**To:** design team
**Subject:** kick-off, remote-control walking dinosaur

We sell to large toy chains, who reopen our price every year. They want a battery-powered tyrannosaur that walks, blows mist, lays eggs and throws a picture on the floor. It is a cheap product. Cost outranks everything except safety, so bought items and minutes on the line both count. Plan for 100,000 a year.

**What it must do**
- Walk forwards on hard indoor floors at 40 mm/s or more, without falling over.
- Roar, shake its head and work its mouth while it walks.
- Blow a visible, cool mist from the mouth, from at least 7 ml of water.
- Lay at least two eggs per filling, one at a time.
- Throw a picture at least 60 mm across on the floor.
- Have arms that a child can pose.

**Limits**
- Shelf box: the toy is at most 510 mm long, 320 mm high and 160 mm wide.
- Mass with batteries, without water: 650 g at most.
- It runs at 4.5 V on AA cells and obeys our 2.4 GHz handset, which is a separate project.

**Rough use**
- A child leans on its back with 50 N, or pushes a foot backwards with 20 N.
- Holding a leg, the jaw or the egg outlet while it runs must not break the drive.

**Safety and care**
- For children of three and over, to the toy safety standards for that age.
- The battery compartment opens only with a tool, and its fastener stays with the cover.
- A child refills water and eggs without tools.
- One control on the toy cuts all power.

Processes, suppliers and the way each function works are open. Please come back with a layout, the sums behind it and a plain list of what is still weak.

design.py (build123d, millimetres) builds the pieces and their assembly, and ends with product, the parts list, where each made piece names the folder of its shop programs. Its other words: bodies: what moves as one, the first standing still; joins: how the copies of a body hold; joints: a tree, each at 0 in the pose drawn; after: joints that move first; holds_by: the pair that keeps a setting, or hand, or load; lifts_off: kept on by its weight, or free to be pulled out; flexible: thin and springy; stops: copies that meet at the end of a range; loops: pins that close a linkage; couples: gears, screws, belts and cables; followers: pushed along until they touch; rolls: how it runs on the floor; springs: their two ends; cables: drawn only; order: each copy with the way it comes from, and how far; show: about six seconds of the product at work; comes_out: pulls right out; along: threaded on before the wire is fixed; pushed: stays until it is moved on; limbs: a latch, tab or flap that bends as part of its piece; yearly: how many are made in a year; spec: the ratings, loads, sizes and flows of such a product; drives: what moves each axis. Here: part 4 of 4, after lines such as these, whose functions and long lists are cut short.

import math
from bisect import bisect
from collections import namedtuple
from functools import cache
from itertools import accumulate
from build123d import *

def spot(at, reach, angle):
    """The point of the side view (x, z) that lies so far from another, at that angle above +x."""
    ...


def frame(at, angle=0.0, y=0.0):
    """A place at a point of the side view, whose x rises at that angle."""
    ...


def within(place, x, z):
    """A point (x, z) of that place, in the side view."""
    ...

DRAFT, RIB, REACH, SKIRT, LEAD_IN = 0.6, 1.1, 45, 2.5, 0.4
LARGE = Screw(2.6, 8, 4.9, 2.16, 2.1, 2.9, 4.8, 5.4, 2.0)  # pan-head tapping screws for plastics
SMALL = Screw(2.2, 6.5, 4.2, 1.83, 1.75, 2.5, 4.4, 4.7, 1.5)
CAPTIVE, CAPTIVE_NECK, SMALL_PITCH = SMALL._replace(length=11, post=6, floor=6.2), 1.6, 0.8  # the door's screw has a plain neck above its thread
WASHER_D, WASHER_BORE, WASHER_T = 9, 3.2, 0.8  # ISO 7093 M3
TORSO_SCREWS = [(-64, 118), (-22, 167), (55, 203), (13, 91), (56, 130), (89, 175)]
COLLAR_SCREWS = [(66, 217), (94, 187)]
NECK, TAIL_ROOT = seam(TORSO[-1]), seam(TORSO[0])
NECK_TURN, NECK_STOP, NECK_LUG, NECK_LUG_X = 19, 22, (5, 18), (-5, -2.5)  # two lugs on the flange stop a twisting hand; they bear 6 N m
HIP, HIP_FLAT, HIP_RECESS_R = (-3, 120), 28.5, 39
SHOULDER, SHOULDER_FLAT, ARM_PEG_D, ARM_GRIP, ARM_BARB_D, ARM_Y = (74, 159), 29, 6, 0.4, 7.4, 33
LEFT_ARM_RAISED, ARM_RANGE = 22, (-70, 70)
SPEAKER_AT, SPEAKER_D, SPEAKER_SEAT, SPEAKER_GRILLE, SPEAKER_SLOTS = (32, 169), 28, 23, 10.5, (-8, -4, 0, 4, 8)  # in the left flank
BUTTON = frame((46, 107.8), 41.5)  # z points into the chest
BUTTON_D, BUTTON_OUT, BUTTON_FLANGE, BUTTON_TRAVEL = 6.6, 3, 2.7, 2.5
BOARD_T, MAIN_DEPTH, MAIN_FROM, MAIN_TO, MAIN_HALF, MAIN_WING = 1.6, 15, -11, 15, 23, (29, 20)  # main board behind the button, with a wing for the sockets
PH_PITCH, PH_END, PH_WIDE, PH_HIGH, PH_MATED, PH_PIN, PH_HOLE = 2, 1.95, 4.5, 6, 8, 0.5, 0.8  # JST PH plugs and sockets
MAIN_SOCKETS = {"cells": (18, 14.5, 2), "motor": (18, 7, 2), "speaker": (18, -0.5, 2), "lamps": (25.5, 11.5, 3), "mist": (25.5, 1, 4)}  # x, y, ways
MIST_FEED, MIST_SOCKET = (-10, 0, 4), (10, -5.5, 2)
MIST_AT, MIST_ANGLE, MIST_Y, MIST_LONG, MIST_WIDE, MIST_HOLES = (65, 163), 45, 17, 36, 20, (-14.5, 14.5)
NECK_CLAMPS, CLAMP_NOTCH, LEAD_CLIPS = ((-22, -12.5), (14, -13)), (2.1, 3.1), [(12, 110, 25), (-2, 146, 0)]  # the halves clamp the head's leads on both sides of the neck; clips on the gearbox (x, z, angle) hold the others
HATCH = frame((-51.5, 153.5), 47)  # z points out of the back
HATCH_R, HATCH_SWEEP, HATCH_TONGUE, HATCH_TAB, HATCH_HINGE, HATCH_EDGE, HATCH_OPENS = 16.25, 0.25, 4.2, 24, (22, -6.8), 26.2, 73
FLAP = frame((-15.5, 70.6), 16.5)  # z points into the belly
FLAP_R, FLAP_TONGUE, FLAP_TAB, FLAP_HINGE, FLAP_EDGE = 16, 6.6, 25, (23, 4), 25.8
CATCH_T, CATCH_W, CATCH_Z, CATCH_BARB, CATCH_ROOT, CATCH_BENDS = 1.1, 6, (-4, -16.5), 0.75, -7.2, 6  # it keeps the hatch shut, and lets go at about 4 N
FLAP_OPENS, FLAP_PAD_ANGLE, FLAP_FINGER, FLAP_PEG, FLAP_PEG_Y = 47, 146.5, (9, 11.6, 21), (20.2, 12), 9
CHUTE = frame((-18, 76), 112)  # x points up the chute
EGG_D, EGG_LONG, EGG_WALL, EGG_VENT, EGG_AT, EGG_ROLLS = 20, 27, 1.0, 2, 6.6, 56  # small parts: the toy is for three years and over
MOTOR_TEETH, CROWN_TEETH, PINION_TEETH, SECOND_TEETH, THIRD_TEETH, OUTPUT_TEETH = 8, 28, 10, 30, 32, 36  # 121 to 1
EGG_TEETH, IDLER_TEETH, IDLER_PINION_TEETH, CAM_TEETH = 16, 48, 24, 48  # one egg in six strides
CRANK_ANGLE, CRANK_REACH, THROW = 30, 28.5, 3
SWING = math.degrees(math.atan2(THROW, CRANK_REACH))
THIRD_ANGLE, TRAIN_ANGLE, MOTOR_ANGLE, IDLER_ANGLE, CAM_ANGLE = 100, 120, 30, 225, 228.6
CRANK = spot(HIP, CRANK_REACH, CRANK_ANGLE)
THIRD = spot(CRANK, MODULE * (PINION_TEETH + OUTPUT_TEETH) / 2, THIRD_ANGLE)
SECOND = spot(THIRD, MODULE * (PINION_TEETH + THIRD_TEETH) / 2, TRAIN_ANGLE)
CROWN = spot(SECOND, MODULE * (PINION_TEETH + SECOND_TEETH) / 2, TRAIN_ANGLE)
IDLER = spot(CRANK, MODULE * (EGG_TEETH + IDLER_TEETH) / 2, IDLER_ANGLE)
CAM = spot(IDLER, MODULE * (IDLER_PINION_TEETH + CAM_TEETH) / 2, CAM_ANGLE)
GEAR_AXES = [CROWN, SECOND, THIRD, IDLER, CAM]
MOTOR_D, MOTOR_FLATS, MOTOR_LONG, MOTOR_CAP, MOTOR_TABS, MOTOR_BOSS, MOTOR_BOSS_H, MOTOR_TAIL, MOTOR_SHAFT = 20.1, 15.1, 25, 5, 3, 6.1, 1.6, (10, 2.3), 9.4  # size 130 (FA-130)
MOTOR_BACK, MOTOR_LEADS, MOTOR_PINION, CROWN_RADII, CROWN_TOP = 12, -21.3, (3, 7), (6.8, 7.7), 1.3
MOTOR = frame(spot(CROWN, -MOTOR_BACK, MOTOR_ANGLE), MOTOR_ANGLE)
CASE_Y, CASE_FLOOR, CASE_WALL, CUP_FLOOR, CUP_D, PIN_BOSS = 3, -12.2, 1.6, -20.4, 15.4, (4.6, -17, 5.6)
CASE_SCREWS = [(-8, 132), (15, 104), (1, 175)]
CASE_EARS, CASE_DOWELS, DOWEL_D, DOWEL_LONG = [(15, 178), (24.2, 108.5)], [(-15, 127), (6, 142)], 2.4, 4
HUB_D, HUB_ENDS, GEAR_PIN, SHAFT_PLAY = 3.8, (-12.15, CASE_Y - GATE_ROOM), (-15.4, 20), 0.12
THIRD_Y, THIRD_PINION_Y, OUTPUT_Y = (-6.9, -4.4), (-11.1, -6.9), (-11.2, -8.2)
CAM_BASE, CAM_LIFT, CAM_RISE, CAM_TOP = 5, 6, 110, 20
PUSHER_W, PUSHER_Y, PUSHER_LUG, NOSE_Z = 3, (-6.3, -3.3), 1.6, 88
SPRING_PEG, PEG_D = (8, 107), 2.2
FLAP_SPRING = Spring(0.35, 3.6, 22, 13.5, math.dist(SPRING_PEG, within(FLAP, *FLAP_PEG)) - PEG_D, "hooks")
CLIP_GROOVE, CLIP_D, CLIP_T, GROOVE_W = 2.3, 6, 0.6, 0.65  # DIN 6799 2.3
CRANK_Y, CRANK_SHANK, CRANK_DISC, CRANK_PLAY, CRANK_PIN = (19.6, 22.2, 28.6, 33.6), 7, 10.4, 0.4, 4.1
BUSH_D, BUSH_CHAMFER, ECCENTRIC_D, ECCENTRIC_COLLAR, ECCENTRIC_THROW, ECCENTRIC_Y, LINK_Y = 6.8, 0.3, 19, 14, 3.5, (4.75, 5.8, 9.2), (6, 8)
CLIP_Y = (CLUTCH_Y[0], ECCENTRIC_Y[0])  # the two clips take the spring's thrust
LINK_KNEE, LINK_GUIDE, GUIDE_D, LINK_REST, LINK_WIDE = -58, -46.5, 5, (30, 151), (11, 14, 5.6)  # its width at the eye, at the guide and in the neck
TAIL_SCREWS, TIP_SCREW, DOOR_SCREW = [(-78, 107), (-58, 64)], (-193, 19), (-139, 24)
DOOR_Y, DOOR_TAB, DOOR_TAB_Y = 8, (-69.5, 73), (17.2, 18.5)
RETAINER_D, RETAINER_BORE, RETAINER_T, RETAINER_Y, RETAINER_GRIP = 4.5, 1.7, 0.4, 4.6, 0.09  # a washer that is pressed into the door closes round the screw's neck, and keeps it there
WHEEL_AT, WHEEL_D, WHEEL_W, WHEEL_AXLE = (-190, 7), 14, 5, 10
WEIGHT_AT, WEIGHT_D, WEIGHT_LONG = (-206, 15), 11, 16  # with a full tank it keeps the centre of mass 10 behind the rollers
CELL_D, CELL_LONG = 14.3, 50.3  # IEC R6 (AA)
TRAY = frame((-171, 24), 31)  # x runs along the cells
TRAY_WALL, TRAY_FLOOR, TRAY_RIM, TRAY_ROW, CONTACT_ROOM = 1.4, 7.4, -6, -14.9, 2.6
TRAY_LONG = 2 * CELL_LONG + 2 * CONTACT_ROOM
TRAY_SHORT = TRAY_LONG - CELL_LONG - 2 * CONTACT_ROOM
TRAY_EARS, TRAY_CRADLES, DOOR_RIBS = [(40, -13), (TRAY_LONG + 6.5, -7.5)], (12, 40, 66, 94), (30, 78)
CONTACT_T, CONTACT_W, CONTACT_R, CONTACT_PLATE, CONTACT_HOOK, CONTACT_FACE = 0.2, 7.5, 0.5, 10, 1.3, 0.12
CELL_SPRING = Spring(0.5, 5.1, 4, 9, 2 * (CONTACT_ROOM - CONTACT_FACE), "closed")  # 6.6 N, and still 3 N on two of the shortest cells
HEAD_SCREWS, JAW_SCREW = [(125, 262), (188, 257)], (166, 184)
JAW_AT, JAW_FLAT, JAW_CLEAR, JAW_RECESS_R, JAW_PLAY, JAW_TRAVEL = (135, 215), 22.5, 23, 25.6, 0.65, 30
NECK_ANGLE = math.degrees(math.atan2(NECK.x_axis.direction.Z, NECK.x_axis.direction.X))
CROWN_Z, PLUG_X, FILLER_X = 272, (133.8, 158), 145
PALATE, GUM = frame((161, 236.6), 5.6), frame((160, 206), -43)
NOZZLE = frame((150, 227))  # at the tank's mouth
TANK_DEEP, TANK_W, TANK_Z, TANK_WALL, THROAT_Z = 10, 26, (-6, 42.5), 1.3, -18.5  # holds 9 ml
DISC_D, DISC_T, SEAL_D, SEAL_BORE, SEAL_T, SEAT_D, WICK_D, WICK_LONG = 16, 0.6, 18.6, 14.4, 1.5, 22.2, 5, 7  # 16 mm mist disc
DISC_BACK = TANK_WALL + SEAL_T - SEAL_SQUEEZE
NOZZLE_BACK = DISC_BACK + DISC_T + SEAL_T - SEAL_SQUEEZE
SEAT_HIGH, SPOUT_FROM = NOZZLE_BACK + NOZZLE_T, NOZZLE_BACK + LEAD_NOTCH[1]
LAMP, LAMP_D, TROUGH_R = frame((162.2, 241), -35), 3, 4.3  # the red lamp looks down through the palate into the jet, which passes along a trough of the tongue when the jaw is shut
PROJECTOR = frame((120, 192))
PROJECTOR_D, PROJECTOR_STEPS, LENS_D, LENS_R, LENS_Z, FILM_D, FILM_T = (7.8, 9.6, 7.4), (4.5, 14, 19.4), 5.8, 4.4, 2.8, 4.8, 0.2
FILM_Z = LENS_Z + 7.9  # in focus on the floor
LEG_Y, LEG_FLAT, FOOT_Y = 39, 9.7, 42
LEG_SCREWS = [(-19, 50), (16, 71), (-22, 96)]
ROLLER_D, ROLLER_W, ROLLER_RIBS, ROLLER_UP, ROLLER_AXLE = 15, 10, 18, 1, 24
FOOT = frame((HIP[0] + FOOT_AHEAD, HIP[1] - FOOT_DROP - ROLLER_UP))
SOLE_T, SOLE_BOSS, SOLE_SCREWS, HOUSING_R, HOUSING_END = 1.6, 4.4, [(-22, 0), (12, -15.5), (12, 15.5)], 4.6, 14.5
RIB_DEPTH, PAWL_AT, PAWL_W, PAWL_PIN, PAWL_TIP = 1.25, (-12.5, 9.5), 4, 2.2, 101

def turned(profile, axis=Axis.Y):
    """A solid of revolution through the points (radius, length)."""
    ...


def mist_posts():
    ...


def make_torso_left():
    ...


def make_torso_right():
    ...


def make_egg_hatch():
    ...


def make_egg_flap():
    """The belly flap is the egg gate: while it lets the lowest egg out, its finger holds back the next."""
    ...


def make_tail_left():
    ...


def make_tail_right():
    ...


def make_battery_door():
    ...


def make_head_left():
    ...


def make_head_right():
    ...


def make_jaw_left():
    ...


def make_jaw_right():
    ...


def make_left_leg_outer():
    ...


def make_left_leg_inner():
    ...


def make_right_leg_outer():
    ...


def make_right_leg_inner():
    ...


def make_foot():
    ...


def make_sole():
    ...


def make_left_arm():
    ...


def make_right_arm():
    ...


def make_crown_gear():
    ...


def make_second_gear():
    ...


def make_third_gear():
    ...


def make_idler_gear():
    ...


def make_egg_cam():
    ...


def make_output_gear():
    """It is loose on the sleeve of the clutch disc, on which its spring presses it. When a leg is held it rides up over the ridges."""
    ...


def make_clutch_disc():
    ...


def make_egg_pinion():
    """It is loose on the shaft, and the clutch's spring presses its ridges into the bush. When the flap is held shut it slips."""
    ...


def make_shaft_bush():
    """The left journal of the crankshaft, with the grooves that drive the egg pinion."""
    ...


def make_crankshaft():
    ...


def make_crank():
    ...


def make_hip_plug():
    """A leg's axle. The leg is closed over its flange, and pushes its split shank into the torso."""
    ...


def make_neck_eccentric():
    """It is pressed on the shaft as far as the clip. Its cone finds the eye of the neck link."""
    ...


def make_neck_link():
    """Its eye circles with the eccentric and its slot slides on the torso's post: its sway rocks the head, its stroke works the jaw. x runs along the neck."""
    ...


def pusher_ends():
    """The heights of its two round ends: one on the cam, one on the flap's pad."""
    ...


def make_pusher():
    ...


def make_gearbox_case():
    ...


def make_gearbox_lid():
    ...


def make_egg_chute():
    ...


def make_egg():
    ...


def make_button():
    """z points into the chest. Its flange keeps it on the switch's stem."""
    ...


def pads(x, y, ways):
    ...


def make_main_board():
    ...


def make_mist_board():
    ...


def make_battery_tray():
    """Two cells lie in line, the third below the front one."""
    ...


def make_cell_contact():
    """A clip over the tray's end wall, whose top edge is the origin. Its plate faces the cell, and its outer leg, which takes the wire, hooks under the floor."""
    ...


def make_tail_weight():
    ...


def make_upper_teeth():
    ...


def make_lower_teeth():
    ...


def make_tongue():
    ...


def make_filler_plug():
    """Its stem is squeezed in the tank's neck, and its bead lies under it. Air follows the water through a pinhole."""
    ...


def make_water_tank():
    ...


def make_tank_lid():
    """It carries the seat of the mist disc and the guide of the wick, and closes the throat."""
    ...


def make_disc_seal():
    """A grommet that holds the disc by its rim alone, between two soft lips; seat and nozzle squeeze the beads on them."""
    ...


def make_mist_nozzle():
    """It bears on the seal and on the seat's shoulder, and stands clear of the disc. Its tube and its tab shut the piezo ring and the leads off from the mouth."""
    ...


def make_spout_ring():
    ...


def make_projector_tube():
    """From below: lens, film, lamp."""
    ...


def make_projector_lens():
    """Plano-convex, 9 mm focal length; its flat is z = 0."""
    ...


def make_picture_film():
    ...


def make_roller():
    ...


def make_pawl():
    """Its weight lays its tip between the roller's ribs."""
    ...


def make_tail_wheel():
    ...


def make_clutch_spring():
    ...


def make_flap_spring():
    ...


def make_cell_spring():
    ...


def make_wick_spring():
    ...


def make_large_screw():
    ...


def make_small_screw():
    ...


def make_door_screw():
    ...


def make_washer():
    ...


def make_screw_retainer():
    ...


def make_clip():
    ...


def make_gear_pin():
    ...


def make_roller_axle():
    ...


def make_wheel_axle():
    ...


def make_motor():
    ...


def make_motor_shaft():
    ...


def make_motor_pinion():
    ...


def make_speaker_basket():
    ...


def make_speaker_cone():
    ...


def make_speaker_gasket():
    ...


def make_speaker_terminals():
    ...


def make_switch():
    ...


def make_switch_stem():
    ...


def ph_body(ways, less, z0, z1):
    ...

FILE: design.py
def ph_key(wide, z1):
    return Solid.make_box(0.6, wide, z1 - 2, Plane((PH_WIDE / 2 - 0.6, -wide / 2, 2)))


def ph_socket(ways):
    """It stands on its board at z = 0; the slot in one wall keys the plug."""
    with BuildPart() as body:
        add(ph_body(ways, 0, 0, PH_HIGH))
        add([ph_body(ways, 0.5, 1.2, PH_HIGH), ph_key(1.6, PH_HIGH)], mode=Mode.SUBTRACT)
        with Locations(*((x, y, 0.8) for x, y in pads(0, 0, ways))):
            Box(PH_PIN, PH_PIN, 8.4)
    return body.part


def ph_plug(ways):
    with BuildPart() as body:
        add([ph_body(ways, 0.49, 1.2, PH_HIGH + 0.2), ph_body(ways, 0.05, PH_HIGH + 0.2, PH_MATED), ph_key(1.4, PH_HIGH + 0.2)])
        with Locations(*pads(0, 0, ways)):
            Box(PH_PIN, PH_PIN, 2 * PH_MATED, mode=Mode.SUBTRACT)
        with Locations(*((x, y, PH_MATED) for x, y in pads(0, 0, ways))):
            Box(1.6, 1.4, 4, mode=Mode.SUBTRACT)
    return body.part


def make_socket_2p():
    return ph_socket(2)


def make_socket_3p():
    return ph_socket(3)


def make_socket_4p():
    return ph_socket(4)


def make_plug_2p():
    return ph_plug(2)


def make_plug_3p():
    return ph_plug(3)


def make_plug_4p():
    return ph_plug(4)


def make_cell():
    with BuildPart() as cell:
        Cylinder(CELL_D / 2, CELL_LONG - 1.2, align=(Align.CENTER, Align.CENTER, Align.MIN))
        chamfer(cell.edges().filter_by(GeomType.CIRCLE), 0.4)
        Cylinder(2.55, CELL_LONG, align=(Align.CENTER, Align.CENTER, Align.MIN))
    return cell.part


def led(d, high):
    with BuildPart() as lamp:
        Cylinder(d / 2, high, align=(Align.CENTER, Align.CENTER, Align.MIN))
        fillet(lamp.edges().group_by(Axis.Z)[-1], d / 2 - 0.05)
        Cylinder(d / 2 + 0.4, 1, align=(Align.CENTER, Align.CENTER, Align.MIN))
        with GridLocations(2.5, 1, 2, 1):
            Box(0.5, 0.5, 4, align=(Align.CENTER, Align.CENTER, Align.MAX))
    return lamp.part


def make_mouth_lamp():
    return led(LAMP_D, 5.2)


def make_projector_lamp():
    return led(5, 8.6)


def make_mist_disc():
    """A perforated steel foil with a piezo ring."""
    with BuildPart() as disc:
        add(turned([(0, 0), (DISC_D / 2, 0), (DISC_D / 2, DISC_T), (4, DISC_T), (4, 0.2), (0, 0.2)], Axis.Z))
    return disc.part


def make_wick():
    with BuildPart() as wick:
        Cylinder(WICK_D / 2, WICK_LONG, align=(Align.CENTER, Align.CENTER, Align.MAX))
    return wick.part


# ---------------------------------------------------------------- where everything stands
TO_LEFT, TO_RIGHT, FLAT = Rot(-90, 0, 0), Rot(90, 0, 0), Rot(90, 0, 0)  # z to +y, z to -y, and y up
FORWARD, OVER = Rot(0, 90, 0), Rot(180, 0, 0)
ACROSS = [0, -1, 0]  # anticlockwise, seen from the right


def meshing(at, teeth, other, other_teeth, other_angle):
    """The angle at which a gear's teeth lie in the gaps of another."""
    line = math.degrees(math.atan2(at[1] - other[1], at[0] - other[0]))
    return (line + 180 + (180 - (other_angle - line) * other_teeth) / teeth) % (360 / teeth)


def swung(at, angle):
    return frame(at, angle) * frame(at).inverse()


def point(place, x=0.0, y=0.0, z=0.0):
    return [round(v, 3) for v in (place * Pos(x, y, z)).position]


def way(place, x=0.0, y=0.0, z=0.0):
    return [round(v, 5) for v in (place * Pos(x, y, z)).position - place.position]


def xyz(at, y=0.0):
    return point(frame(at, 0, y))


SHAFT_ANGLE = CRANK_ANGLE + 90
THIRD_PHASE = meshing(THIRD, PINION_TEETH, CRANK, OUTPUT_TEETH, SHAFT_ANGLE)
SECOND_PHASE = meshing(SECOND, PINION_TEETH, THIRD, THIRD_TEETH, THIRD_PHASE)
CROWN_PHASE = meshing(CROWN, PINION_TEETH, SECOND, SECOND_TEETH, SECOND_PHASE)
MOTOR_PHASE = (CROWN_PHASE + 180 / CROWN_TEETH - MOTOR_ANGLE - 180) * CROWN_TEETH / MOTOR_TEETH
IDLER_PHASE = meshing(IDLER, IDLER_TEETH, CRANK, EGG_TEETH, SHAFT_ANGLE)
CAM_PHASE = meshing(CAM, CAM_TEETH, IDLER, IDLER_PINION_TEETH, IDLER_PHASE)
MOTOR_AT = MOTOR * Pos(0, CASE_Y, 0)
SIDES = {"right": -1, "left": 1}
STRIDE = {name: swung(HIP, -sign * SWING) for name, sign in SIDES.items()}
LEGS = {name: STRIDE[name] * Pos(0, sign * LEG_Y, 0) for name, sign in SIDES.items()}
FEET = {name: STRIDE[name] * Pos(0, sign * FOOT_Y, 0) * FOOT * FLAT for name, sign in SIDES.items()}
MAIN_BOARD = BUTTON * Pos(0, 0, MAIN_DEPTH + BOARD_T) * OVER
SWITCH = MAIN_BOARD * Pos(0, 0, BOARD_T)
MIST_BOARD = frame(MIST_AT, MIST_ANGLE, MIST_Y) * TO_RIGHT
SOCKETS = {**{name: (MAIN_BOARD * Pos(x, y, 0) * OVER, ways) for name, (x, y, ways) in MAIN_SOCKETS.items()}, "disc": (MIST_BOARD * Pos(*MIST_SOCKET[:2], BOARD_T), MIST_SOCKET[2])}
WAYS = {count: {name: place for name, (place, ways) in SOCKETS.items() if ways == count} for count in (2, 3, 4)}
SPEAKER = frame(SPEAKER_AT, 0, SPEAKER_SEAT) * TO_LEFT
FLAP_HOOK = within(FLAP, *FLAP_PEG)
SPRING_LINE = frame(FLAP_HOOK, math.degrees(math.atan2(SPRING_PEG[1] - FLAP_HOOK[1], SPRING_PEG[0] - FLAP_HOOK[0])), FLAP_PEG_Y) * Pos(PEG_D / 2, 0, 0) * FORWARD
GUIDE = within(NECK, LINK_GUIDE, 0)
CELL_SPRINGS = [TRAY * Pos(CONTACT_FACE, 0, 0) * FORWARD, TRAY * Pos(TRAY_LONG - CONTACT_FACE, 0, TRAY_ROW) * Rot(0, -90, 0)]
CELLS = [CELL_SPRINGS[row] * Pos(0, 0, CELL_SPRING.fitted + k * CELL_LONG) for row, k in ((0, 0), (0, 1), (1, 0))]
CLIPS = [frame(CRANK, 0, CLIP_Y[0]) * TO_RIGHT, frame(CRANK, 0, CLIP_Y[1]) * TO_LEFT]
WALL_LEAN = (TRAY_FLOOR + 1 - TRAY_RIM) * math.tan(math.radians(DRAFT))
CONTACTS = [TRAY * Pos(x, TRAY_RIM, z) * Rot(0, turn, 0) * Pos(-WALL_LEAN, 0, 0) * Rot(0, 0, -DRAFT) for x, z, turn in ((0, 0, 0), (TRAY_LONG, 0, 180), (TRAY_LONG, TRAY_ROW, 180), (TRAY_SHORT, TRAY_ROW, 0))]


def from_right(ats, y, place=Location()):
    return [place * frame(at, 0, y) * TO_RIGHT for at in ats]


def from_left(ats, y, place=Location()):
    return [place * frame(at, 0, y) * TO_LEFT for at in ats]


LARGE_SCREWS = {
    "torso": from_right(TORSO_SCREWS, -LARGE.floor), "tail": from_right(TAIL_SCREWS, -LARGE.floor),
    "right leg": from_left(LEG_SCREWS, LARGE.floor, LEGS["right"]), "left leg": from_right(LEG_SCREWS, -LARGE.floor, LEGS["left"]),
    "guide": from_right([GUIDE], LINK_Y[0] - 0.2 - WASHER_T)}
SMALL_SCREWS = {
    "collar": from_right(COLLAR_SCREWS, -SMALL.floor), "tip": from_right([TIP_SCREW], -SMALL.floor),
    "head": from_right(HEAD_SCREWS, -SMALL.floor), "jaw": from_right([JAW_AT, JAW_SCREW], -SMALL.floor),
    "lid": from_left(CASE_SCREWS, CASE_Y + CASE_WALL), "gearbox": from_right(CASE_EARS, CASE_Y), "mist": from_right(mist_posts(), MIST_Y - BOARD_T), "tray": from_right(TRAY_EARS, -TRAY_WALL, TRAY),
    **{f"{name} foot": from_right(SOLE_SCREWS, SOLE_BOSS - SMALL.floor, FEET[name]) for name in SIDES}}

if __name__ == "__main__":
    large_screw, small_screw, hip_plug, gear_pin, crank, cell, contact, egg = make_large_screw(), make_small_screw(), make_hip_plug(), make_gear_pin(), make_crank(), make_cell(), make_cell_contact(), make_egg()
    foot, sole, roller, roller_axle, pawl, clip, cell_spring = make_foot(), make_sole(), make_roller(), make_roller_axle(), make_pawl(), make_clip(), make_cell_spring()
    socket_2p, plug_2p = make_socket_2p(), make_plug_2p()
    assembly = Compound(children=[
        NECK * make_torso_left(),  # Torso left-1
        NECK * make_torso_right(),  # Torso right-1
        HATCH * make_egg_hatch(),  # Egg hatch-1
        FLAP * make_egg_flap(),  # Egg flap-1
        SPRING_LINE * make_flap_spring(),  # Flap spring-1
        CHUTE * make_egg_chute(),  # Egg chute-1
        *[CHUTE * Pos(EGG_AT + k * EGG_D, 0, 0) * TO_LEFT * egg for k in range(3)],  # Egg
        Location() * make_gearbox_case(),  # Gearbox case-1
        Location() * make_gearbox_lid(),  # Gearbox lid-1
        MOTOR_AT * FORWARD * make_motor(),  # Motor-1
        MOTOR_AT * FORWARD * make_motor_shaft(),  # Motor shaft-1
        MOTOR_AT * Rot(0, 0, -90) * Rot(0, MOTOR_PHASE, 0) * make_motor_pinion(),  # Motor pinion-1
        *[frame(at, 0, GEAR_PIN[0]) * TO_LEFT * gear_pin for at in GEAR_AXES],  # Gear pin
        frame(CROWN, CROWN_PHASE) * make_crown_gear(),  # Crown gear-1
        frame(SECOND, SECOND_PHASE) * make_second_gear(),  # Second gear-1
        frame(THIRD, THIRD_PHASE) * make_third_gear(),  # Third gear-1
        frame(CRANK, SHAFT_ANGLE) * make_output_gear(),  # Output gear-1
        frame(CRANK, SHAFT_ANGLE) * make_clutch_disc(),  # Clutch disc-1
        frame(CRANK, 0, OUTPUT_Y[1]) * TO_LEFT * make_clutch_spring(),  # Clutch spring-1
        frame(CRANK, SHAFT_ANGLE) * make_egg_pinion(),  # Egg pinion-1
        frame(CRANK, SHAFT_ANGLE) * make_shaft_bush(),  # Shaft bush-1
        frame(CRANK, SHAFT_ANGLE - 90) * make_crankshaft(),  # Crankshaft-1
        *[place * clip for place in CLIPS],  # Clip
        frame(CRANK, SHAFT_ANGLE) * OVER * crank,  # Crank-1
        frame(CRANK, SHAFT_ANGLE + 180) * crank,  # Crank-2
        frame(CRANK, NECK_ANGLE) * make_neck_eccentric(),  # Neck eccentric-1
        frame(IDLER, IDLER_PHASE) * make_idler_gear(),  # Idler gear-1
        frame(CAM, CAM_PHASE) * make_egg_cam(),  # Egg cam-1
        frame((CAM[0], pusher_ends()[1] + 0.02)) * make_pusher(),  # Pusher-1
        NECK * make_neck_link(),  # Neck link-1
        MAIN_BOARD * make_main_board(),  # Main board-1
        SWITCH * make_switch(),  # Switch-1
        SWITCH * make_switch_stem(),  # Switch stem-1
        BUTTON * make_button(),  # Button-1
        MIST_BOARD * make_mist_board(),  # Mist board-1
        *[place * socket_2p for place in WAYS[2].values()],  # Socket 2P
        *[place * plug_2p for place in WAYS[2].values()],  # Plug 2P
        WAYS[3]["lamps"] * make_socket_3p(),  # Socket 3P-1
        WAYS[3]["lamps"] * make_plug_3p(),  # Plug 3P-1
        WAYS[4]["mist"] * make_socket_4p(),  # Socket 4P-1
        WAYS[4]["mist"] * make_plug_4p(),  # Plug 4P-1
        SPEAKER * make_speaker_basket(),  # Speaker basket-1
        SPEAKER * make_speaker_cone(),  # Speaker cone-1
        SPEAKER * make_speaker_gasket(),  # Speaker gasket-1
        SPEAKER * make_speaker_terminals(),  # Speaker terminals-1
        TAIL_ROOT * make_tail_left(),  # Tail left-1
        TAIL_ROOT * make_tail_right(),  # Tail right-1
        TAIL_ROOT * make_battery_door(),  # Battery door-1
        frame(DOOR_SCREW, 0, RETAINER_T - RETAINER_Y) * TO_RIGHT * make_screw_retainer(),  # Screw retainer-1
        frame(DOOR_SCREW, 0, -CAPTIVE.floor) * TO_RIGHT * make_door_screw(),  # Door screw-1
        TRAY * make_battery_tray(),  # Battery tray-1
        *[place * contact for place in CONTACTS],  # Cell contact
        *[place * cell_spring for place in CELL_SPRINGS],  # Cell spring
        *[place * cell for place in CELLS],  # Cell
        frame(WEIGHT_AT) * TO_LEFT * make_tail_weight(),  # Tail weight-1
        frame(WHEEL_AT) * make_tail_wheel(),  # Tail wheel-1
        frame(WHEEL_AT, 0, -WHEEL_AXLE / 2) * TO_LEFT * make_wheel_axle(),  # Wheel axle-1
        NECK * make_head_left(),  # Head left-1
        NECK * make_head_right(),  # Head right-1
        PALATE * OVER * make_upper_teeth(),  # Upper teeth-1
        frame((FILLER_X, CROWN_Z)) * FLAT * make_filler_plug(),  # Filler plug-1
        NOZZLE * make_water_tank(),  # Water tank-1
        NOZZLE * make_tank_lid(),  # Tank lid-1
        NOZZLE * Pos(TANK_WALL, 0, 0) * make_disc_seal(),  # Disc seal-1
        NOZZLE * Pos(DISC_BACK, 0, 0) * FORWARD * make_mist_disc(),  # Mist disc-1
        NOZZLE * Pos(DISC_BACK, 0, 0) * FORWARD * make_wick(),  # Wick-1
        NOZZLE * Pos(TANK_WALL - TANK_DEEP, 0, 0) * FORWARD * make_wick_spring(),  # Wick spring-1
        NOZZLE * make_mist_nozzle(),  # Mist nozzle-1
        NOZZLE * Pos(SPOUT_FROM, 0, 0) * FORWARD * make_spout_ring(),  # Spout ring-1
        LAMP * FORWARD * make_mouth_lamp(),  # Mouth lamp-1
        PROJECTOR * make_projector_tube(),  # Projector tube-1
        PROJECTOR * Pos(0, 0, LENS_Z) * make_projector_lens(),  # Projector lens-1
        PROJECTOR * Pos(0, 0, FILM_Z) * make_picture_film(),  # Picture film-1
        PROJECTOR * Pos(0, 0, PROJECTOR_STEPS[2] + 1) * OVER * make_projector_lamp(),  # Projector lamp-1
        Location() * make_jaw_left(),  # Jaw left-1
        Location() * make_jaw_right(),  # Jaw right-1
        GUM * make_lower_teeth(),  # Lower teeth-1
        GUM * FLAT * make_tongue(),  # Tongue-1
        Pos(0, -ARM_Y, 0) * make_right_arm(),  # Right arm-1

        swung(SHOULDER, LEFT_ARM_RAISED) * Pos(0, ARM_Y, 0) * make_left_arm(),  # Left arm-1
        LEGS["right"] * make_right_leg_outer(),  # Right leg outer-1
        LEGS["right"] * make_right_leg_inner(),  # Right leg inner-1
        LEGS["left"] * make_left_leg_outer(),  # Left leg outer-1
        LEGS["left"] * make_left_leg_inner(),  # Left leg inner-1
        *[place * foot for place in FEET.values()],  # Foot
        *[place * sole for place in FEET.values()],  # Sole
        *[place * Pos(0, ROLLER_UP, 0) * roller for place in FEET.values()],  # Roller
        *[place * Pos(0, ROLLER_UP, -ROLLER_AXLE / 2) * roller_axle for place in FEET.values()],  # Roller axle
        *[place * Pos(*PAWL_AT, 0) * pawl for place in FEET.values()],  # Pawl
        frame(HIP) * Rot(0, 0, 180) * hip_plug,  # Hip plug-1
        frame(HIP) * hip_plug,  # Hip plug-2
        frame(GUIDE, 0, LINK_Y[0] - 0.2) * TO_RIGHT * make_washer(),  # Washer-1
        *[place * large_screw for places in LARGE_SCREWS.values() for place in places],  # Large screw
        *[place * small_screw for places in SMALL_SCREWS.values() for place in places],  # Small screw
    ])


# ---------------------------------------------------------------- the product
def one(*names):
    return [f"{name}-1" for name in names]


def numbered(name, groups):
    counts = [0, *accumulate(len(places) for places in groups.values())]
    return {group: [f"{name}-{k + 1}" for k in range(a, b)] for group, a, b in zip(groups, counts, counts[1:])}


def made(material, finish, *names, **more):
    return {name: {"folder": name.lower().replace(" ", "_"), "material": material, "finish": finish, **more} for name in names}


def hinge(name, on, at, moves=None, y=0.0, **more):
    return {"name": name, "type": "hinge", "on": on, "moves": moves or name, "at": xyz(at, y), "axis": ACROSS, **more}


def put(names, direction=None, travel=40, **more):
    step = {"put": [names] if isinstance(names, str) else list(names), **more}
    return {**step, "from": list(direction), "travel": travel} if direction else step


def wire(d, colour, *stops):
    """A lead through (body, point) stops; it passes each toward the next."""
    points = [Vector(at) for body, at in stops]
    legs = [(b - a).normalized() for a, b in zip(points, points[1:])]
    ways = [legs[0], *((a + b).normalized() for a, b in zip(legs, legs[1:])), legs[-1]]
    return {"d": d, "finish": f"{colour} plastic", "through": [[body, [round(v, 2) for v in at], [round(v, 3) for v in along]] for (body, _), at, along in zip(stops, points, ways)]}


def on(body, *points):
    return [(body, at) for at in points]


def main_plug(name, k):
    """A lead is crimped into its plug, behind the main board."""
    return on("frame", *(point(MAIN_BOARD, *pads(*MAIN_SOCKETS[name])[k], -PH_MATED - z) for z in (0, 3.5)))


def mist_end(row, k, high=0.0):
    return on("frame", *(point(MIST_BOARD, *pads(*row)[k], BOARD_T + high + z) for z in (0, 3.5)))


def tag(k, reach):
    """The outer leg of a cell contact."""
    return on("frame", *(point(CONTACTS[k], -TRAY_WALL - CONTACT_T - x, -TRAY_RIM) for x in (0, reach)))


def through_neck(k):
    """Six leads lie two abreast in both clamps, and bow up towards the neck's axis between them."""
    (a, b), y, up = NECK_CLAMPS, 0.5 + k // 2, k % 2 - 0.5
    return (on("frame", *(point(NECK, a[0] + x, y, a[1] + up) for x in (-3, 0, 3)), point(NECK, -7, y - 1.5, up - 4))
            + on("head", point(NECK, 3, y - 1.5, up - 4), *(point(NECK, b[0] + x, y, b[1] + up) for x in (-3, 0, 2))))


def round_tank(k):
    return on("head", (113, -5, 218 + 1.1 * k), (128, -12, 241 + 1.1 * k), (139, -15, 249 + 1.1 * k), (151, -14.6, 249 + 1.1 * k))


def clipped(clip, k):
    """The way of one of two leads through a clip of the gearbox."""
    x, z, angle = LEAD_CLIPS[clip]
    return on("frame", *(point(frame((x, z), angle), along, CASE_FLOOR - CASE_WALL - 1.6, 1.2 * k - 0.6) for along in (-3, 3)))


def past_chute(k):
    return on("frame", point(TAIL_ROOT, -8, -2 - 2 * k, 0), point(TAIL_ROOT, 6, -5 - 2 * k, 0), (-42, -17.5, 92 + 1.5 * k), (-16, -17.5, 97 + 1.5 * k)) + clipped(0, k) + on("frame", *(point(BUTTON, x, -16.5 + 2 * k, z) for x, z in ((-6, 21), (6, 22), (13, 28))))


SCREWS = {**numbered("Large screw", LARGE_SCREWS), **numbered("Small screw", SMALL_SCREWS)}
RIGHT, LEFT, UP, DOWN, AHEAD, BEHIND = (0, -1, 0), (0, 1, 0), (0, 0, 1), (0, 0, -1), (1, 0, 0), (-1, 0, 0)
HIDE, GEAR_WHITE = "#5f8892 plastic", "#f0eee4 plastic"
MOTOR_NAME, SPEAKER_NAME, SWITCH_NAME = "small brushed DC motor 130, 6 V, 12500 rpm", "small loudspeaker 28 x 5, 8 ohm, 0.5 W", "PCB latching push switch 8.5 x 8.5, self-locking"
SPEAKER_PARTS = one("Speaker basket", "Speaker cone", "Speaker gasket", "Speaker terminals")
REDUCTION = OUTPUT_TEETH * THIRD_TEETH * SECOND_TEETH * CROWN_TEETH / PINION_TEETH ** 3 / MOTOR_TEETH
VOLTS, EFFICIENCY = 4.5, 0.65  # three cells; four moulded stages
MOTOR_RPM, MOTOR_TORQUE = 12500 * VOLTS / 6, 0.0007 * VOLTS / 6  # free, and in N m at its best efficiency
EGG_STRIDES = IDLER_TEETH * CAM_TEETH / EGG_TEETH / IDLER_PINION_TEETH
COPY = {"right": 1, "left": 2}
PLUGGED = {name: f"{ways}P-{k + 1}" for ways, places in WAYS.items() for k, name in enumerate(places)}
ON_MAIN = [PLUGGED[name] for name in MAIN_SOCKETS]


def leg_steps(name):
    k, sign, up, down = COPY[name], SIDES[name], way(FEET[name], y=1), way(FEET[name], y=-1)
    return [{"group": f"{name} roller", "steps": [put(f"Roller-{k}"), put(f"Roller axle-{k}", RIGHT, 25)]},
            {"group": f"{name} foot", "steps": [put(f"Sole-{k}"), put(f"@{name} roller", up, 25), put(f"Pawl-{k}", up, 15), put(f"Foot-{k}", up, 25), put(SCREWS[f"{name} foot"], down, 15)]},
            {"group": f"{name} leg", "steps": [put(f"{name.title()} leg inner-1"), put(f"Hip plug-{k}", (0, sign, 0), 25), put(f"@{name} foot", (0, sign, 0), 50), put(f"{name.title()} leg outer-1", (0, sign, 0), 45), put(SCREWS[f"{name} leg"], (0, -sign, 0), 25)]}]


product = {
    "name": "Remote-controlled walking tyrannosaur with mist, eggs and projector",
    "yearly": 100000,
    "pieces": {
        **made("ABS", HIDE, "Torso left", "Torso right", "Egg hatch", "Egg flap", "Button", "Tail left", "Tail right", "Battery door", "Head left", "Head right", "Jaw left", "Jaw right", "Water tank", "Tank lid",
               "Right leg outer", "Right leg inner", "Left leg outer", "Left leg inner", "Foot", "Sole"),
        **made("ABS", "#d9dbd6 plastic", "Gearbox case", "Gearbox lid", "Egg chute", "Battery tray"),
        **made("ABS", "#2e3a3e plastic", "Mist nozzle", "Projector tube"),
        **made("ABS", "#b01e14 plastic", "Tongue"),
        **made("PVC", "white plastic", "Upper teeth", "Lower teeth"),
        **made("PVC", "#e4e2dc plastic", "Roller"),
        **made("TPE", HIDE, "Right arm", "Left arm", "Filler plug"),
        **made("acetal (POM)", GEAR_WHITE, "Crown gear", "Third gear", "Idler gear", "Clutch disc", "Crank", "Pusher", "Neck link", "Hip plug", "Pawl", "Shaft bush"),
        **made("PA6", GEAR_WHITE, "Second gear", "Output gear", "Neck eccentric", "Egg cam", "Egg pinion"),
        **made("acetal (POM)", "black plastic", "Tail wheel"),
        **made("PP", "#f2ead2 plastic", "Egg"),
        **made("silicone", "white rubber", "Disc seal"),
        **made("acrylic", "#c8762a clear", "Projector lens"),
        **made("PET", "#b8702a plastic", "Picture film"),
        **made("free-cutting steel 11SMnPb30", "steel", "Crankshaft"),
        **made("mild steel S235", "zinc steel", "Tail weight"),
        **made("spring steel", "nickel", "Cell spring"),
        **made("phosphor bronze", "nickel", "Cell contact", flexible=True),
        **made("spring steel", "steel", "Clutch spring", "Flap spring"),
        **made("stainless steel 304", "stainless steel", "Wick spring", "Spout ring"),
        **made("FR4", "green", "Main board", "Mist board"),
        "Motor": {"bought": MOTOR_NAME, "material": "steel", "finish": "zinc steel", "grams": 16.6},
        "Motor shaft": {"bought": MOTOR_NAME, "material": "steel", "finish": "steel", "grams": 0.27},
        "Motor pinion": {"bought": "motor pinion, module 0.5, 8 teeth, for a 2 mm shaft", "material": "PA6", "finish": GEAR_WHITE, "grams": 0.05},
        "Speaker basket": {"bought": SPEAKER_NAME, "material": "zinc steel", "finish": "zinc steel", "grams": 5.2},
        "Speaker cone": {"bought": SPEAKER_NAME, "material": "paper or polyester film", "finish": "black", "grams": 0.16, "flexible": True},
        "Speaker gasket": {"bought": SPEAKER_NAME, "material": "grey board", "finish": "grey", "grams": 0.08},
        "Speaker terminals": {"bought": SPEAKER_NAME, "material": "epoxy board with solder pads", "finish": "green", "grams": 0.03},
        "Switch": {"bought": SWITCH_NAME, "material": "pa66", "finish": "black plastic", "grams": 0.97},
        "Switch stem": {"bought": SWITCH_NAME, "material": "pom", "finish": "white plastic", "grams": 0.13},
        "Mist disc": {"bought": "piezo mist disc 16 mm, 113 kHz, 1.5 W", "material": "stainless steel", "finish": "stainless steel", "grams": 0.5},
        "Wick": {"bought": "cotton humidifier wick 5 x 7", "material": "felt", "finish": "white", "grams": 0.03},
        "Mouth lamp": {"bought": "LED 3", "finish": "red plastic"},
        "Projector lamp": {"bought": "LED 5", "finish": "clear"},
        "Cell": {"bought": "CELL AA", "grams": 23},  # alkaline
        "Clip": {"bought": f"DIN6799 {CLIP_GROOVE}"},
        "Gear pin": {"bought": f"ISO2338 2x{GEAR_PIN[1]}"}, "Roller axle": {"bought": f"ISO2338 2x{ROLLER_AXLE}"}, "Wheel axle": {"bought": f"ISO2338 2x{WHEEL_AXLE}"},
        "Washer": {"bought": "large or penny washer ISO7093 M3, 9 x 0.8, zinc steel", "material": "steel", "finish": "zinc steel", "grams": 0.35},
        "Screw retainer": {"bought": "nylon retaining washer for a 2.2 screw, 4.5 x 1.7 x 0.4", "material": "PA6", "finish": GEAR_WHITE, "grams": 0.01, "flexible": True},
        "Door screw": {"bought": "captive pan-head tapping screw 2.2 x 11, necked", "material": "steel", "finish": "zinc steel", "grams": 0.35,
                       "threads": [{"male": True, "d": CAPTIVE.d, "pitch": -SMALL_PITCH, "from": [0, 0, -CAPTIVE.floor], "to": [0, 0, -CAPTIVE.length]}]},
        **{f"{name} {ways}P": {"bought": f"JST PH {kind.format(ways)}, 2 A", "material": "pa66", "finish": "white plastic", "grams": round(0.04 * (ways + 1), 2)}
           for name, kind in (("Socket", "header B{}B-PH-K"), ("Plug", "housing PHR-{} with crimp contacts")) for ways in WAYS},
        "Large screw": {"bought": "TAPPING 2.6x8"}, "Small screw": {"bought": "TAPPING 2.2x6.5"}},
    "bodies": {
        "frame": one("Torso left", "Torso right"),
        "crank": one("Crankshaft", "Crank", "Neck eccentric", "Clutch disc", "Clutch spring", "Output gear", "Egg pinion", "Shaft bush", "Clip") + ["Crank-2", "Clip-2"],  # output gear and egg pinion turn with the shaft only until they slip
        "third": one("Third gear"), "second": one("Second gear"), "crown": one("Crown gear"), "rotor": one("Motor shaft", "Motor pinion"),
        "idler": one("Idler gear"), "cam": one("Egg cam"), "pusher": one("Pusher"), "flap": one("Egg flap"), "hatch": one("Egg hatch"),
        **{f"egg {k}": [f"Egg-{k}"] for k in (1, 2, 3)},
        "link": one("Neck link"), "button": one("Button", "Switch stem"), "tail wheel": one("Tail wheel"),
        "head": one("Head left", "Head right", "Upper teeth", "Filler plug", "Water tank", "Tank lid", "Disc seal", "Mist disc", "Wick", "Wick spring", "Mist nozzle", "Spout ring", "Mouth lamp",
                    "Projector tube", "Projector lens", "Picture film", "Projector lamp") + SCREWS["head"],
        "jaw": one("Jaw left", "Jaw right", "Lower teeth", "Tongue") + SCREWS["jaw"],
        **{f"{name} arm": one(f"{name.title()} arm") for name in SIDES},
        **{f"{name} leg": one(f"{name.title()} leg outer", f"{name.title()} leg inner") + [f"{piece}-{k}" for piece in ("Foot", "Sole", "Roller axle")]
           + SCREWS[f"{name} leg"] + SCREWS[f"{name} foot"] for name, k in COPY.items()},
        **{f"{name} {piece.lower()}": [f"{piece}-{k}"] for name, k in COPY.items() for piece in ("Roller", "Pawl")}},
    "joins": [
        *([f"Crank-{k}", "Crankshaft-1", "press"] for k in (1, 2)), *([*one(name, "Crankshaft"), "press"] for name in ("Clutch disc", "Shaft bush", "Neck eccentric")), [*one("Motor pinion", "Motor shaft"), "press"],
        *([f"Gear pin-{k + 1}", "Gearbox case-1", "press"] for k in range(len(GEAR_AXES))), [*one("Screw retainer", "Battery door"), "press"],
        *([f"Socket {copy}", f"{'Mist' if name == 'disc' else 'Main'} board-1", "solder"] for name, copy in PLUGGED.items()), *([f"Plug {copy}", f"Socket {copy}", "press"] for copy in PLUGGED.values()),
        *([f"Cell contact-{k + 1}", "Battery tray-1", "snap"] for k in range(len(CONTACTS))), ["Cell spring-1", "Cell contact-1", "solder"], ["Cell spring-2", "Cell contact-3", "solder"],
        *([f"Hip plug-{k}", f"Torso {name}-1", "snap"] for name, k in COPY.items()),
        [*one("Button", "Switch stem"), "press"], [*one("Switch", "Main board"), "solder"], [*one("Speaker gasket", "Torso left"), "glue"],
        [*one("Tank lid", "Water tank"), "weld"], [*one("Mist nozzle", "Tank lid"), "glue"], [*one("Spout ring", "Mist nozzle"), "glue"], [*one("Mouth lamp", "Head left"), "glue"], [*one("Filler plug", "Water tank"), "press"],
        [*one("Projector lens", "Projector tube"), "glue"], [*one("Picture film", "Projector tube"), "glue"], [*one("Projector lamp", "Projector tube"), "glue"], [*one("Tongue", "Jaw left"), "glue"],
        [*one("Upper teeth", "Head left"), "glue"], [*one("Lower teeth", "Jaw left"), "glue"]],
    "joints": [
        hinge("crank", "frame", CRANK), hinge("third", "frame", THIRD), hinge("second", "frame", SECOND), hinge("crown", "frame", CROWN), hinge("idler", "frame", IDLER), hinge("cam", "frame", CAM),
        {"name": "rotor", "type": "hinge", "on": "frame", "moves": "rotor", "at": point(MOTOR_AT), "axis": way(MOTOR, x=1)},
        *(hinge(f"{name} hip", "frame", HIP, f"{name} leg", sign * HIP_FLAT) for name, sign in SIDES.items()),
        *({"name": f"{name} roller", "type": "hinge", "on": f"{name} leg", "moves": f"{name} roller", "at": point(FEET[name], y=ROLLER_UP), "axis": list(LEFT)} for name in SIDES),
        *({"name": f"{name} pawl", "type": "hinge", "on": f"{name} leg", "moves": f"{name} pawl", "at": point(FEET[name], *PAWL_AT), "axis": ACROSS, "range": [0, 9]} for name in SIDES),
        {**hinge("tail wheel", "frame", WHEEL_AT), "axis": list(LEFT)},
        hinge("link", "crank", spot(CRANK, ECCENTRIC_THROW, NECK_ANGLE), y=sum(LINK_Y) / 2),
        # neck and jaw have the ranges that the link gives them; a hand can push them 2 to 4 degrees further, to their stops
        {"name": "neck", "type": "hinge", "on": "frame", "moves": "head", "at": point(NECK), "axis": way(NECK, x=1), "range": [-NECK_TURN, NECK_TURN]},
        hinge("jaw", "head", JAW_AT, range=[0, JAW_TRAVEL]),
        {"name": "pusher", "type": "slide", "on": "frame", "moves": "pusher", "at": xyz((CAM[0], NOSE_Z), sum(PUSHER_Y) / 2), "axis": list(DOWN), "range": [0, CAM_LIFT]},
        hinge("flap", "frame", within(FLAP, *FLAP_HINGE), range=[0, FLAP_OPENS]),
        {"name": "egg 1", "type": "slide", "on": "flap", "moves": "egg 1", "at": point(CHUTE, EGG_AT), "axis": way(FLAP, x=-1), "range": [0, EGG_ROLLS], "after": {"crank": 180 * EGG_STRIDES}, "comes_out": True, "lifts_off": True},
        *({"name": f"egg {k + 1}", "type": "slide", "on": "frame", "moves": f"egg {k + 1}", "at": point(CHUTE, EGG_AT + k * EGG_D), "axis": way(CHUTE, x=-1), "range": [0, EGG_D], "lifts_off": True} for k in (1, 2)),
        hinge("hatch", "frame", within(HATCH, *HATCH_HINGE), range=[-HATCH_OPENS, 0], after={"hatch catch": CATCH_BENDS}, holds_by=one("Egg hatch", "Torso left")),
        *(hinge(f"{name} shoulder", "frame", SHOULDER, f"{name} arm", sign * SHOULDER_FLAT, range=[a - LEFT_ARM_RAISED * (sign > 0) for a in ARM_RANGE], holds_by=one(f"{name.title()} arm", f"Torso {name}")) for name, sign in SIDES.items()),
        {"name": "button", "type": "slide", "on": "frame", "moves": "button", "at": point(BUTTON), "axis": way(BUTTON, z=1), "range": [0, BUTTON_TRAVEL], "holds_by": one("Switch stem", "Switch")}],
    "limbs": [{"name": "hatch catch", "of": "Egg hatch-1", "box": [[-HATCH_TAB - 3, -CATCH_W / 2 - 0.3, CATCH_Z[1] - 3], [-HATCH_TAB + 0.5, CATCH_W / 2 + 0.3, CATCH_ROOT]],
               "at": point(HATCH, -HATCH_TAB - CATCH_T / 2, 0, CATCH_ROOT), "axis": ACROSS, "range": [0, CATCH_BENDS]}],
    "stops": [{"joint": "hatch", "at": 0, "between": one("Egg hatch", "Torso left")}, {"joint": "hatch", "at": -HATCH_OPENS, "between": one("Egg hatch", "Torso left")},
              *({"joint": f"{name} shoulder", "at": a - LEFT_ARM_RAISED * (sign > 0), "between": one(f"{name.title()} arm", f"Torso {name}")} for name, sign in SIDES.items() for a in ARM_RANGE)],
    "loops": [
        *({"type": "slot", "between": [f"{name} leg", "crank"], "at": xyz(spot(CRANK, -sign * THROW, SHAFT_ANGLE), sign * (CRANK_Y[3] - 2)), "axis": ACROSS, "along": way(STRIDE[name] * frame(HIP, CRANK_ANGLE), x=1)} for name, sign in SIDES.items()),
        {"type": "slot", "between": ["link", "frame"], "at": xyz(GUIDE, sum(LINK_Y) / 2), "axis": ACROSS, "along": way(NECK, x=1)}],
    "couples": [
        {"follows": "third", "drive": "crank", "ratio": -OUTPUT_TEETH / PINION_TEETH, "between": one("Third gear", "Output gear")},
        {"follows": "second", "drive": "third", "ratio": -THIRD_TEETH / PINION_TEETH, "between": one("Second gear", "Third gear")},
        {"follows": "crown", "drive": "second", "ratio": -SECOND_TEETH / PINION_TEETH, "between": one("Crown gear", "Second gear")},
        {"follows": "rotor", "drive": "crown", "ratio": CROWN_TEETH / MOTOR_TEETH, "between": one("Motor pinion", "Crown gear")},
        {"follows": "idler", "drive": "crank", "ratio": -EGG_TEETH / IDLER_TEETH, "between": one("Idler gear", "Egg pinion")},
        {"follows": "cam", "drive": "idler", "ratio": -IDLER_PINION_TEETH / CAM_TEETH, "between": one("Egg cam", "Idler gear")}],
    "followers": [
        {"joint": "neck", "between": one("Head left", "Neck link"), "pushed": True}, {"joint": "jaw", "between": one("Jaw left", "Neck link"), "pushed": True},
        {"joint": "pusher", "between": one("Pusher", "Egg cam"), "toward": -1}, {"joint": "flap", "between": one("Egg flap", "Pusher"), "toward": -1},
        {"joint": "egg 2", "between": ["Egg-2", "Egg-1", "Egg flap-1"], "toward": 1}, {"joint": "egg 3", "between": ["Egg-3", "Egg-2"], "toward": 1},
        *({"joint": f"{name} pawl", "between": [f"Pawl-{k}", f"Roller-{k}"], "toward": -1} for name, k in COPY.items())],
    "springs": [{"copy": "Flap spring-1", "from": ["flap", point(SPRING_LINE)], "to": ["frame", point(SPRING_LINE, z=FLAP_SPRING.fitted)]}],
    # The crank turns at 77 rpm free and about 68 walking; with two steps of 23 a turn, less the ratchets' lost motion, the toy makes about 45 mm/s. The clutch sets the peak.
    "drives": [{"joint": "crank", "by": one("Motor", "Motor shaft"), "rated": round(MOTOR_TORQUE * REDUCTION * EFFICIENCY, 3), "peak": 0.1, "speed": round(MOTOR_RPM / REDUCTION * 360 / 60)}],
    "rolls": {"along": list(AHEAD), "wheels": [*([f"{name} roller", f"Roller-{k}"] for name, k in COPY.items()), ["tail wheel", "Tail wheel-1"]]},  # the pawls let it go forward only
    # Supply: three AA cells, 4.5 V, about 1.1 A running and 1.5 A at most, through a 1.5 A resettable fuse, a P-MOSFET that blocks reversed cells, and one that the chest button switches; it cuts everything.
    #   4.5 V: the motor (0.75 A stalled) by a 5 A MOSFET with its diode and capacitor, 26 AWG pair; the speaker by a MOSFET, the mouth and projector lamps by a MOSFET and resistors, 28 AWG pairs;
    #          the mist board (0.5 A) by four leads; its tapped coil gives the piezo disc 1.3 W at 80 V peak to peak, 30 AWG pair, out of reach. The controller reads its current, tunes it, and stops it when dry.
    #   3.3 V: from a 200 mA regulator, the controller and the 2.4 GHz receiver. There is no brake or encoder. Every lead ends in a keyed JST PH plug (2 A).
    # The handset that commands the receiver is a unit of its own and is left out
    "cables": [
        wire(1.2, "black", *tag(0, 1.5), *on("frame", point(TRAY, -3, 1, 9), point(TRAY, 6, 0, 10.6), point(TRAY, 55, 0, 10.6), point(TRAY, 106, 0, 10.6)), *past_chute(0), *main_plug("cells", 0)[::-1]),
        wire(1.2, "red", *tag(3, 2), *on("frame", point(TRAY, 46, 1, -22), point(TRAY, 54, 0, -25.4), point(TRAY, 107, -2, -25.4), point(TRAY, 114, -4, -18)), *past_chute(1), *main_plug("cells", 1)[::-1]),
        wire(1.2, "blue", *tag(1, 3), *on("frame", point(TRAY, TRAY_LONG + 11, 0, -2), point(TRAY, TRAY_LONG + 11, 0, -13)), *tag(2, 3)[::-1]),
        *(wire(1.2, colour, *on("frame", *(point(MOTOR, x, y, sign * z) for x, y, z in ((-28, CASE_Y - 1, MOTOR_D * 0.33), (-28, -3, 7.6), (-24, -8, 7.6), (MOTOR_LEADS, -10.6, 1.2), (MOTOR_LEADS, -14.4, 0.7)))),
               *clipped(1, k), *on("frame", (12, -19, 148 + 1.4 * k), (28, -19, 150 + 1.4 * k), (37, -12 + 2 * k, 146)), *main_plug("motor", 1 - k)[::-1]) for k, (sign, colour) in enumerate(((-1, "red"), (1, "black")))),
        *(wire(1, "yellow", *main_plug("speaker", k), *on("frame", (41 + 1.5 * k, 4, 146), (43 + 1.5 * k, 11, 149), (38 + 1.5 * k, 12.5, 155), point(SPEAKER, 1.35 - 2.7 * k, -9, -8), point(SPEAKER, 1.35 - 2.7 * k, -8.9, -3.9))) for k in range(2)),
        *(wire(1, colour, *main_plug("mist", k), *on("frame", (51 + 1.1 * k, 3 - 1.1 * k, 153 - 1.1 * k)), *mist_end(MIST_FEED, k)[::-1]) for k, colour in enumerate(("red", "black", "white", "green"))),
        *(wire(0.8, colour, *mist_end(MIST_SOCKET, k, PH_MATED), *on("frame", (72 + k, 2, 174)), *through_neck(4 + k), *round_tank(k), *on("head", (155, -5 + k, 247), *(point(NOZZLE, NOZZLE_BACK + x, k - 0.5, z) for x, z in ((0.6, 13), (0.6, 7.5), (-0.8, 5)))))
          for k, colour in enumerate(("red", "black"))),
        *(wire(1, colour, *main_plug("lamps", 2 * k), *on("frame", (53, -9 - 1.2 * k, 160)), *through_neck(2 + k), *round_tank(2 + k), *on("head", (155, -6, 251 + k), *(point(LAMP, x, 0, 2.5 * k - 1.25) for x in (-6.5, -4))))
          for k, colour in enumerate(("red", "black"))),
        *(wire(1, colour, *main_plug("lamps", 1 + k), *on("frame", (55, -9 - 1.2 * k, 159)), *through_neck(k), *on("head", (112, -1, 219 - 1.5 * k), *(point(PROJECTOR, 1.25 - 2.5 * k, 0, PROJECTOR_STEPS[2] + z) for z in (9, 5))))
          for k, colour in enumerate(("white", "black")))],
    "order": [
        *leg_steps("right"), *leg_steps("left"),
        {"group": "motor", "steps": [put(one("Motor", "Motor shaft")), put("Motor pinion-1", way(MOTOR, x=1), 10)]},
        {"group": "shaft", "steps": [put("Crankshaft-1"), put("Clutch disc-1", RIGHT, 20), put("Clip-1", BEHIND, 10), *(put(name, LEFT, 45) for name in one("Output gear", "Clutch spring"))]},
        {"group": "gearbox", "steps": [
            put("Gearbox case-1"), put([f"Gear pin-{k + 1}" for k in range(len(GEAR_AXES))], LEFT, 22), put("Crank-1", RIGHT, 10), put("@shaft", LEFT, 40),
            *(put(name, LEFT, 25) for name in one("Third gear", "Second gear", "Crown gear", "Pusher", "Egg cam")), *(put(name, LEFT, 30) for name in one("Egg pinion", "Shaft bush")), put("Clip-2", BEHIND, 10), put("Idler gear-1", LEFT, 25),
            put("@motor", LEFT, 25), put("Gearbox lid-1", LEFT, 40), put(SCREWS["lid"], LEFT, 15), put("Neck eccentric-1", LEFT, 32), put("Crank-2", LEFT, 12)]},
        {"group": "disc", "steps": [put("Disc seal-1"), put("Mist disc-1", AHEAD, 5)]},
        {"group": "tank", "steps": [
            put("Water tank-1"), *(put(name, AHEAD, 20) for name in (*one("Tank lid", "Wick spring", "Wick"), "@disc", *one("Mist nozzle", "Spout ring")))]},
        {"group": "projector", "steps": [put("Projector tube-1"), put("Projector lens-1", DOWN, 8), put("Picture film-1", UP, 12), put("Projector lamp-1", UP, 12)]},
        {"group": "head", "steps": [
            put("Head left-1"), put("Neck link-1", RIGHT, 20), put("@tank", RIGHT), put("@projector", RIGHT, 20), put("Mouth lamp-1", RIGHT, 20), put("Upper teeth-1", RIGHT), put("Head right-1", RIGHT), put(SCREWS["head"], RIGHT), put("Filler plug-1", UP, 20),
            put("Jaw left-1", LEFT, 35), put("Lower teeth-1", RIGHT, 45), put("Tongue-1", way(GUM, z=1), 8), put("Jaw right-1", RIGHT, 35), put(SCREWS["jaw"], RIGHT)]},
        *({"group": f"minus {k + 1}", "steps": [put(f"Cell contact-{2 * k + 1}"), put(f"Cell spring-{k + 1}", way(place, z=1), 10)]} for k, place in enumerate(CELL_SPRINGS)),
        {"group": "tray", "steps": [put("Battery tray-1"), *(put(name, RIGHT, 20) for name in ("@minus 1", "Cell contact-2", "@minus 2", "Cell contact-4"))]},
        {"group": "tail", "steps": [
            put("Tail left-1"), put("Wheel axle-1", RIGHT, 15), put("Tail wheel-1", RIGHT, 15), put("Tail weight-1", RIGHT, 25), put("@tray", RIGHT, 25), put(SCREWS["tray"], RIGHT, 15),
            put("Tail right-1", RIGHT, 45), put(SCREWS["tail"] + SCREWS["tip"], RIGHT)]},
        {"group": "door", "steps": [put("Battery door-1"), put("Screw retainer-1", LEFT, 10)]},
        {"group": "board", "steps": [put("Main board-1"), put(one("Switch", "Switch stem"), way(BUTTON, z=-1), 10), put("Button-1", way(BUTTON, z=-1), 10), put([f"Socket {copy}" for copy in ON_MAIN], way(BUTTON, z=1), 10)]},
        {"group": "driver", "steps": [put("Mist board-1"), put(f"Socket {PLUGGED['disc']}", RIGHT, 10)]},
        put("Torso left-1"), put(SPEAKER_PARTS, RIGHT), put("@driver", RIGHT), put(SCREWS["mist"], RIGHT), put("@head", RIGHT, 60), put("Washer-1", RIGHT), put(SCREWS["guide"], RIGHT),
        put("Egg chute-1", RIGHT, 50), put("Egg flap-1", RIGHT, turn={"at": xyz(within(FLAP, *FLAP_HINGE)), "axis": ACROSS, "angle": FLAP_OPENS}),  # it goes in open, and its finger swings into the chute's slot
        put("Flap spring-1", RIGHT), put("@gearbox", RIGHT, 70), put(SCREWS["gearbox"], RIGHT, 45), put("@board", RIGHT, 50),
        *(put(f"Egg-{k}", way(CHUTE, x=1), 110) for k in (1, 2, 3)), put("Egg hatch-1", RIGHT), put("@tail", RIGHT, 50),
        put([f"Plug {copy}" for copy in ON_MAIN], way(BUTTON, z=1), 7), put(f"Plug {PLUGGED['disc']}", RIGHT, 10), put("Torso right-1", RIGHT, 45), put(SCREWS["torso"] + SCREWS["collar"], RIGHT, 50),
        *(put(f"@{name} leg", (0, sign, 0), 25) for name, sign in SIDES.items()), *(put(f"{name.title()} arm-1", (0, sign, 0), 20) for name, sign in SIDES.items()), *(put(f"Cell-{k + 1}", RIGHT) for k in range(len(CELLS))),
        put("@door", turn={"at": xyz(DOOR_TAB, -DOOR_TAB_Y[1] - 1), "axis": way(TAIL_ROOT, z=1), "angle": 10}, path=[way(TAIL_ROOT, -4, -0.7), [0, -30, 0]]), put("Door screw-1", RIGHT)],
    "show": [
        {"move": {"hatch catch": CATCH_BENDS}, "seconds": 0.1}, {"move": {"hatch": -HATCH_OPENS, "right shoulder": ARM_RANGE[1], "left shoulder": -LEFT_ARM_RAISED}, "seconds": 0.6},
        {"move": {"hatch": 0, "right shoulder": 0, "left shoulder": 0}, "seconds": 0.6}, {"move": {"hatch catch": 0, "button": BUTTON_TRAVEL}, "seconds": 0.2}, {"light": True, "seconds": 0.2},
        {"move": {"crank": 180 * EGG_STRIDES, "roll": 120}, "seconds": 3.2, "steady": True},
        {"move": {"egg 1": EGG_ROLLS}, "seconds": 0.7}],
    "spec": {"grams": 535, "volts": VOLTS,  # the mass is an estimate, link by link
             "loads": [{"on": "Torso left-1", "newtons": 50, "way": list(DOWN)}, {"on": "Foot-1", "newtons": 20, "way": list(BEHIND)}]}}  # a child leans on its back, or pushes a foot
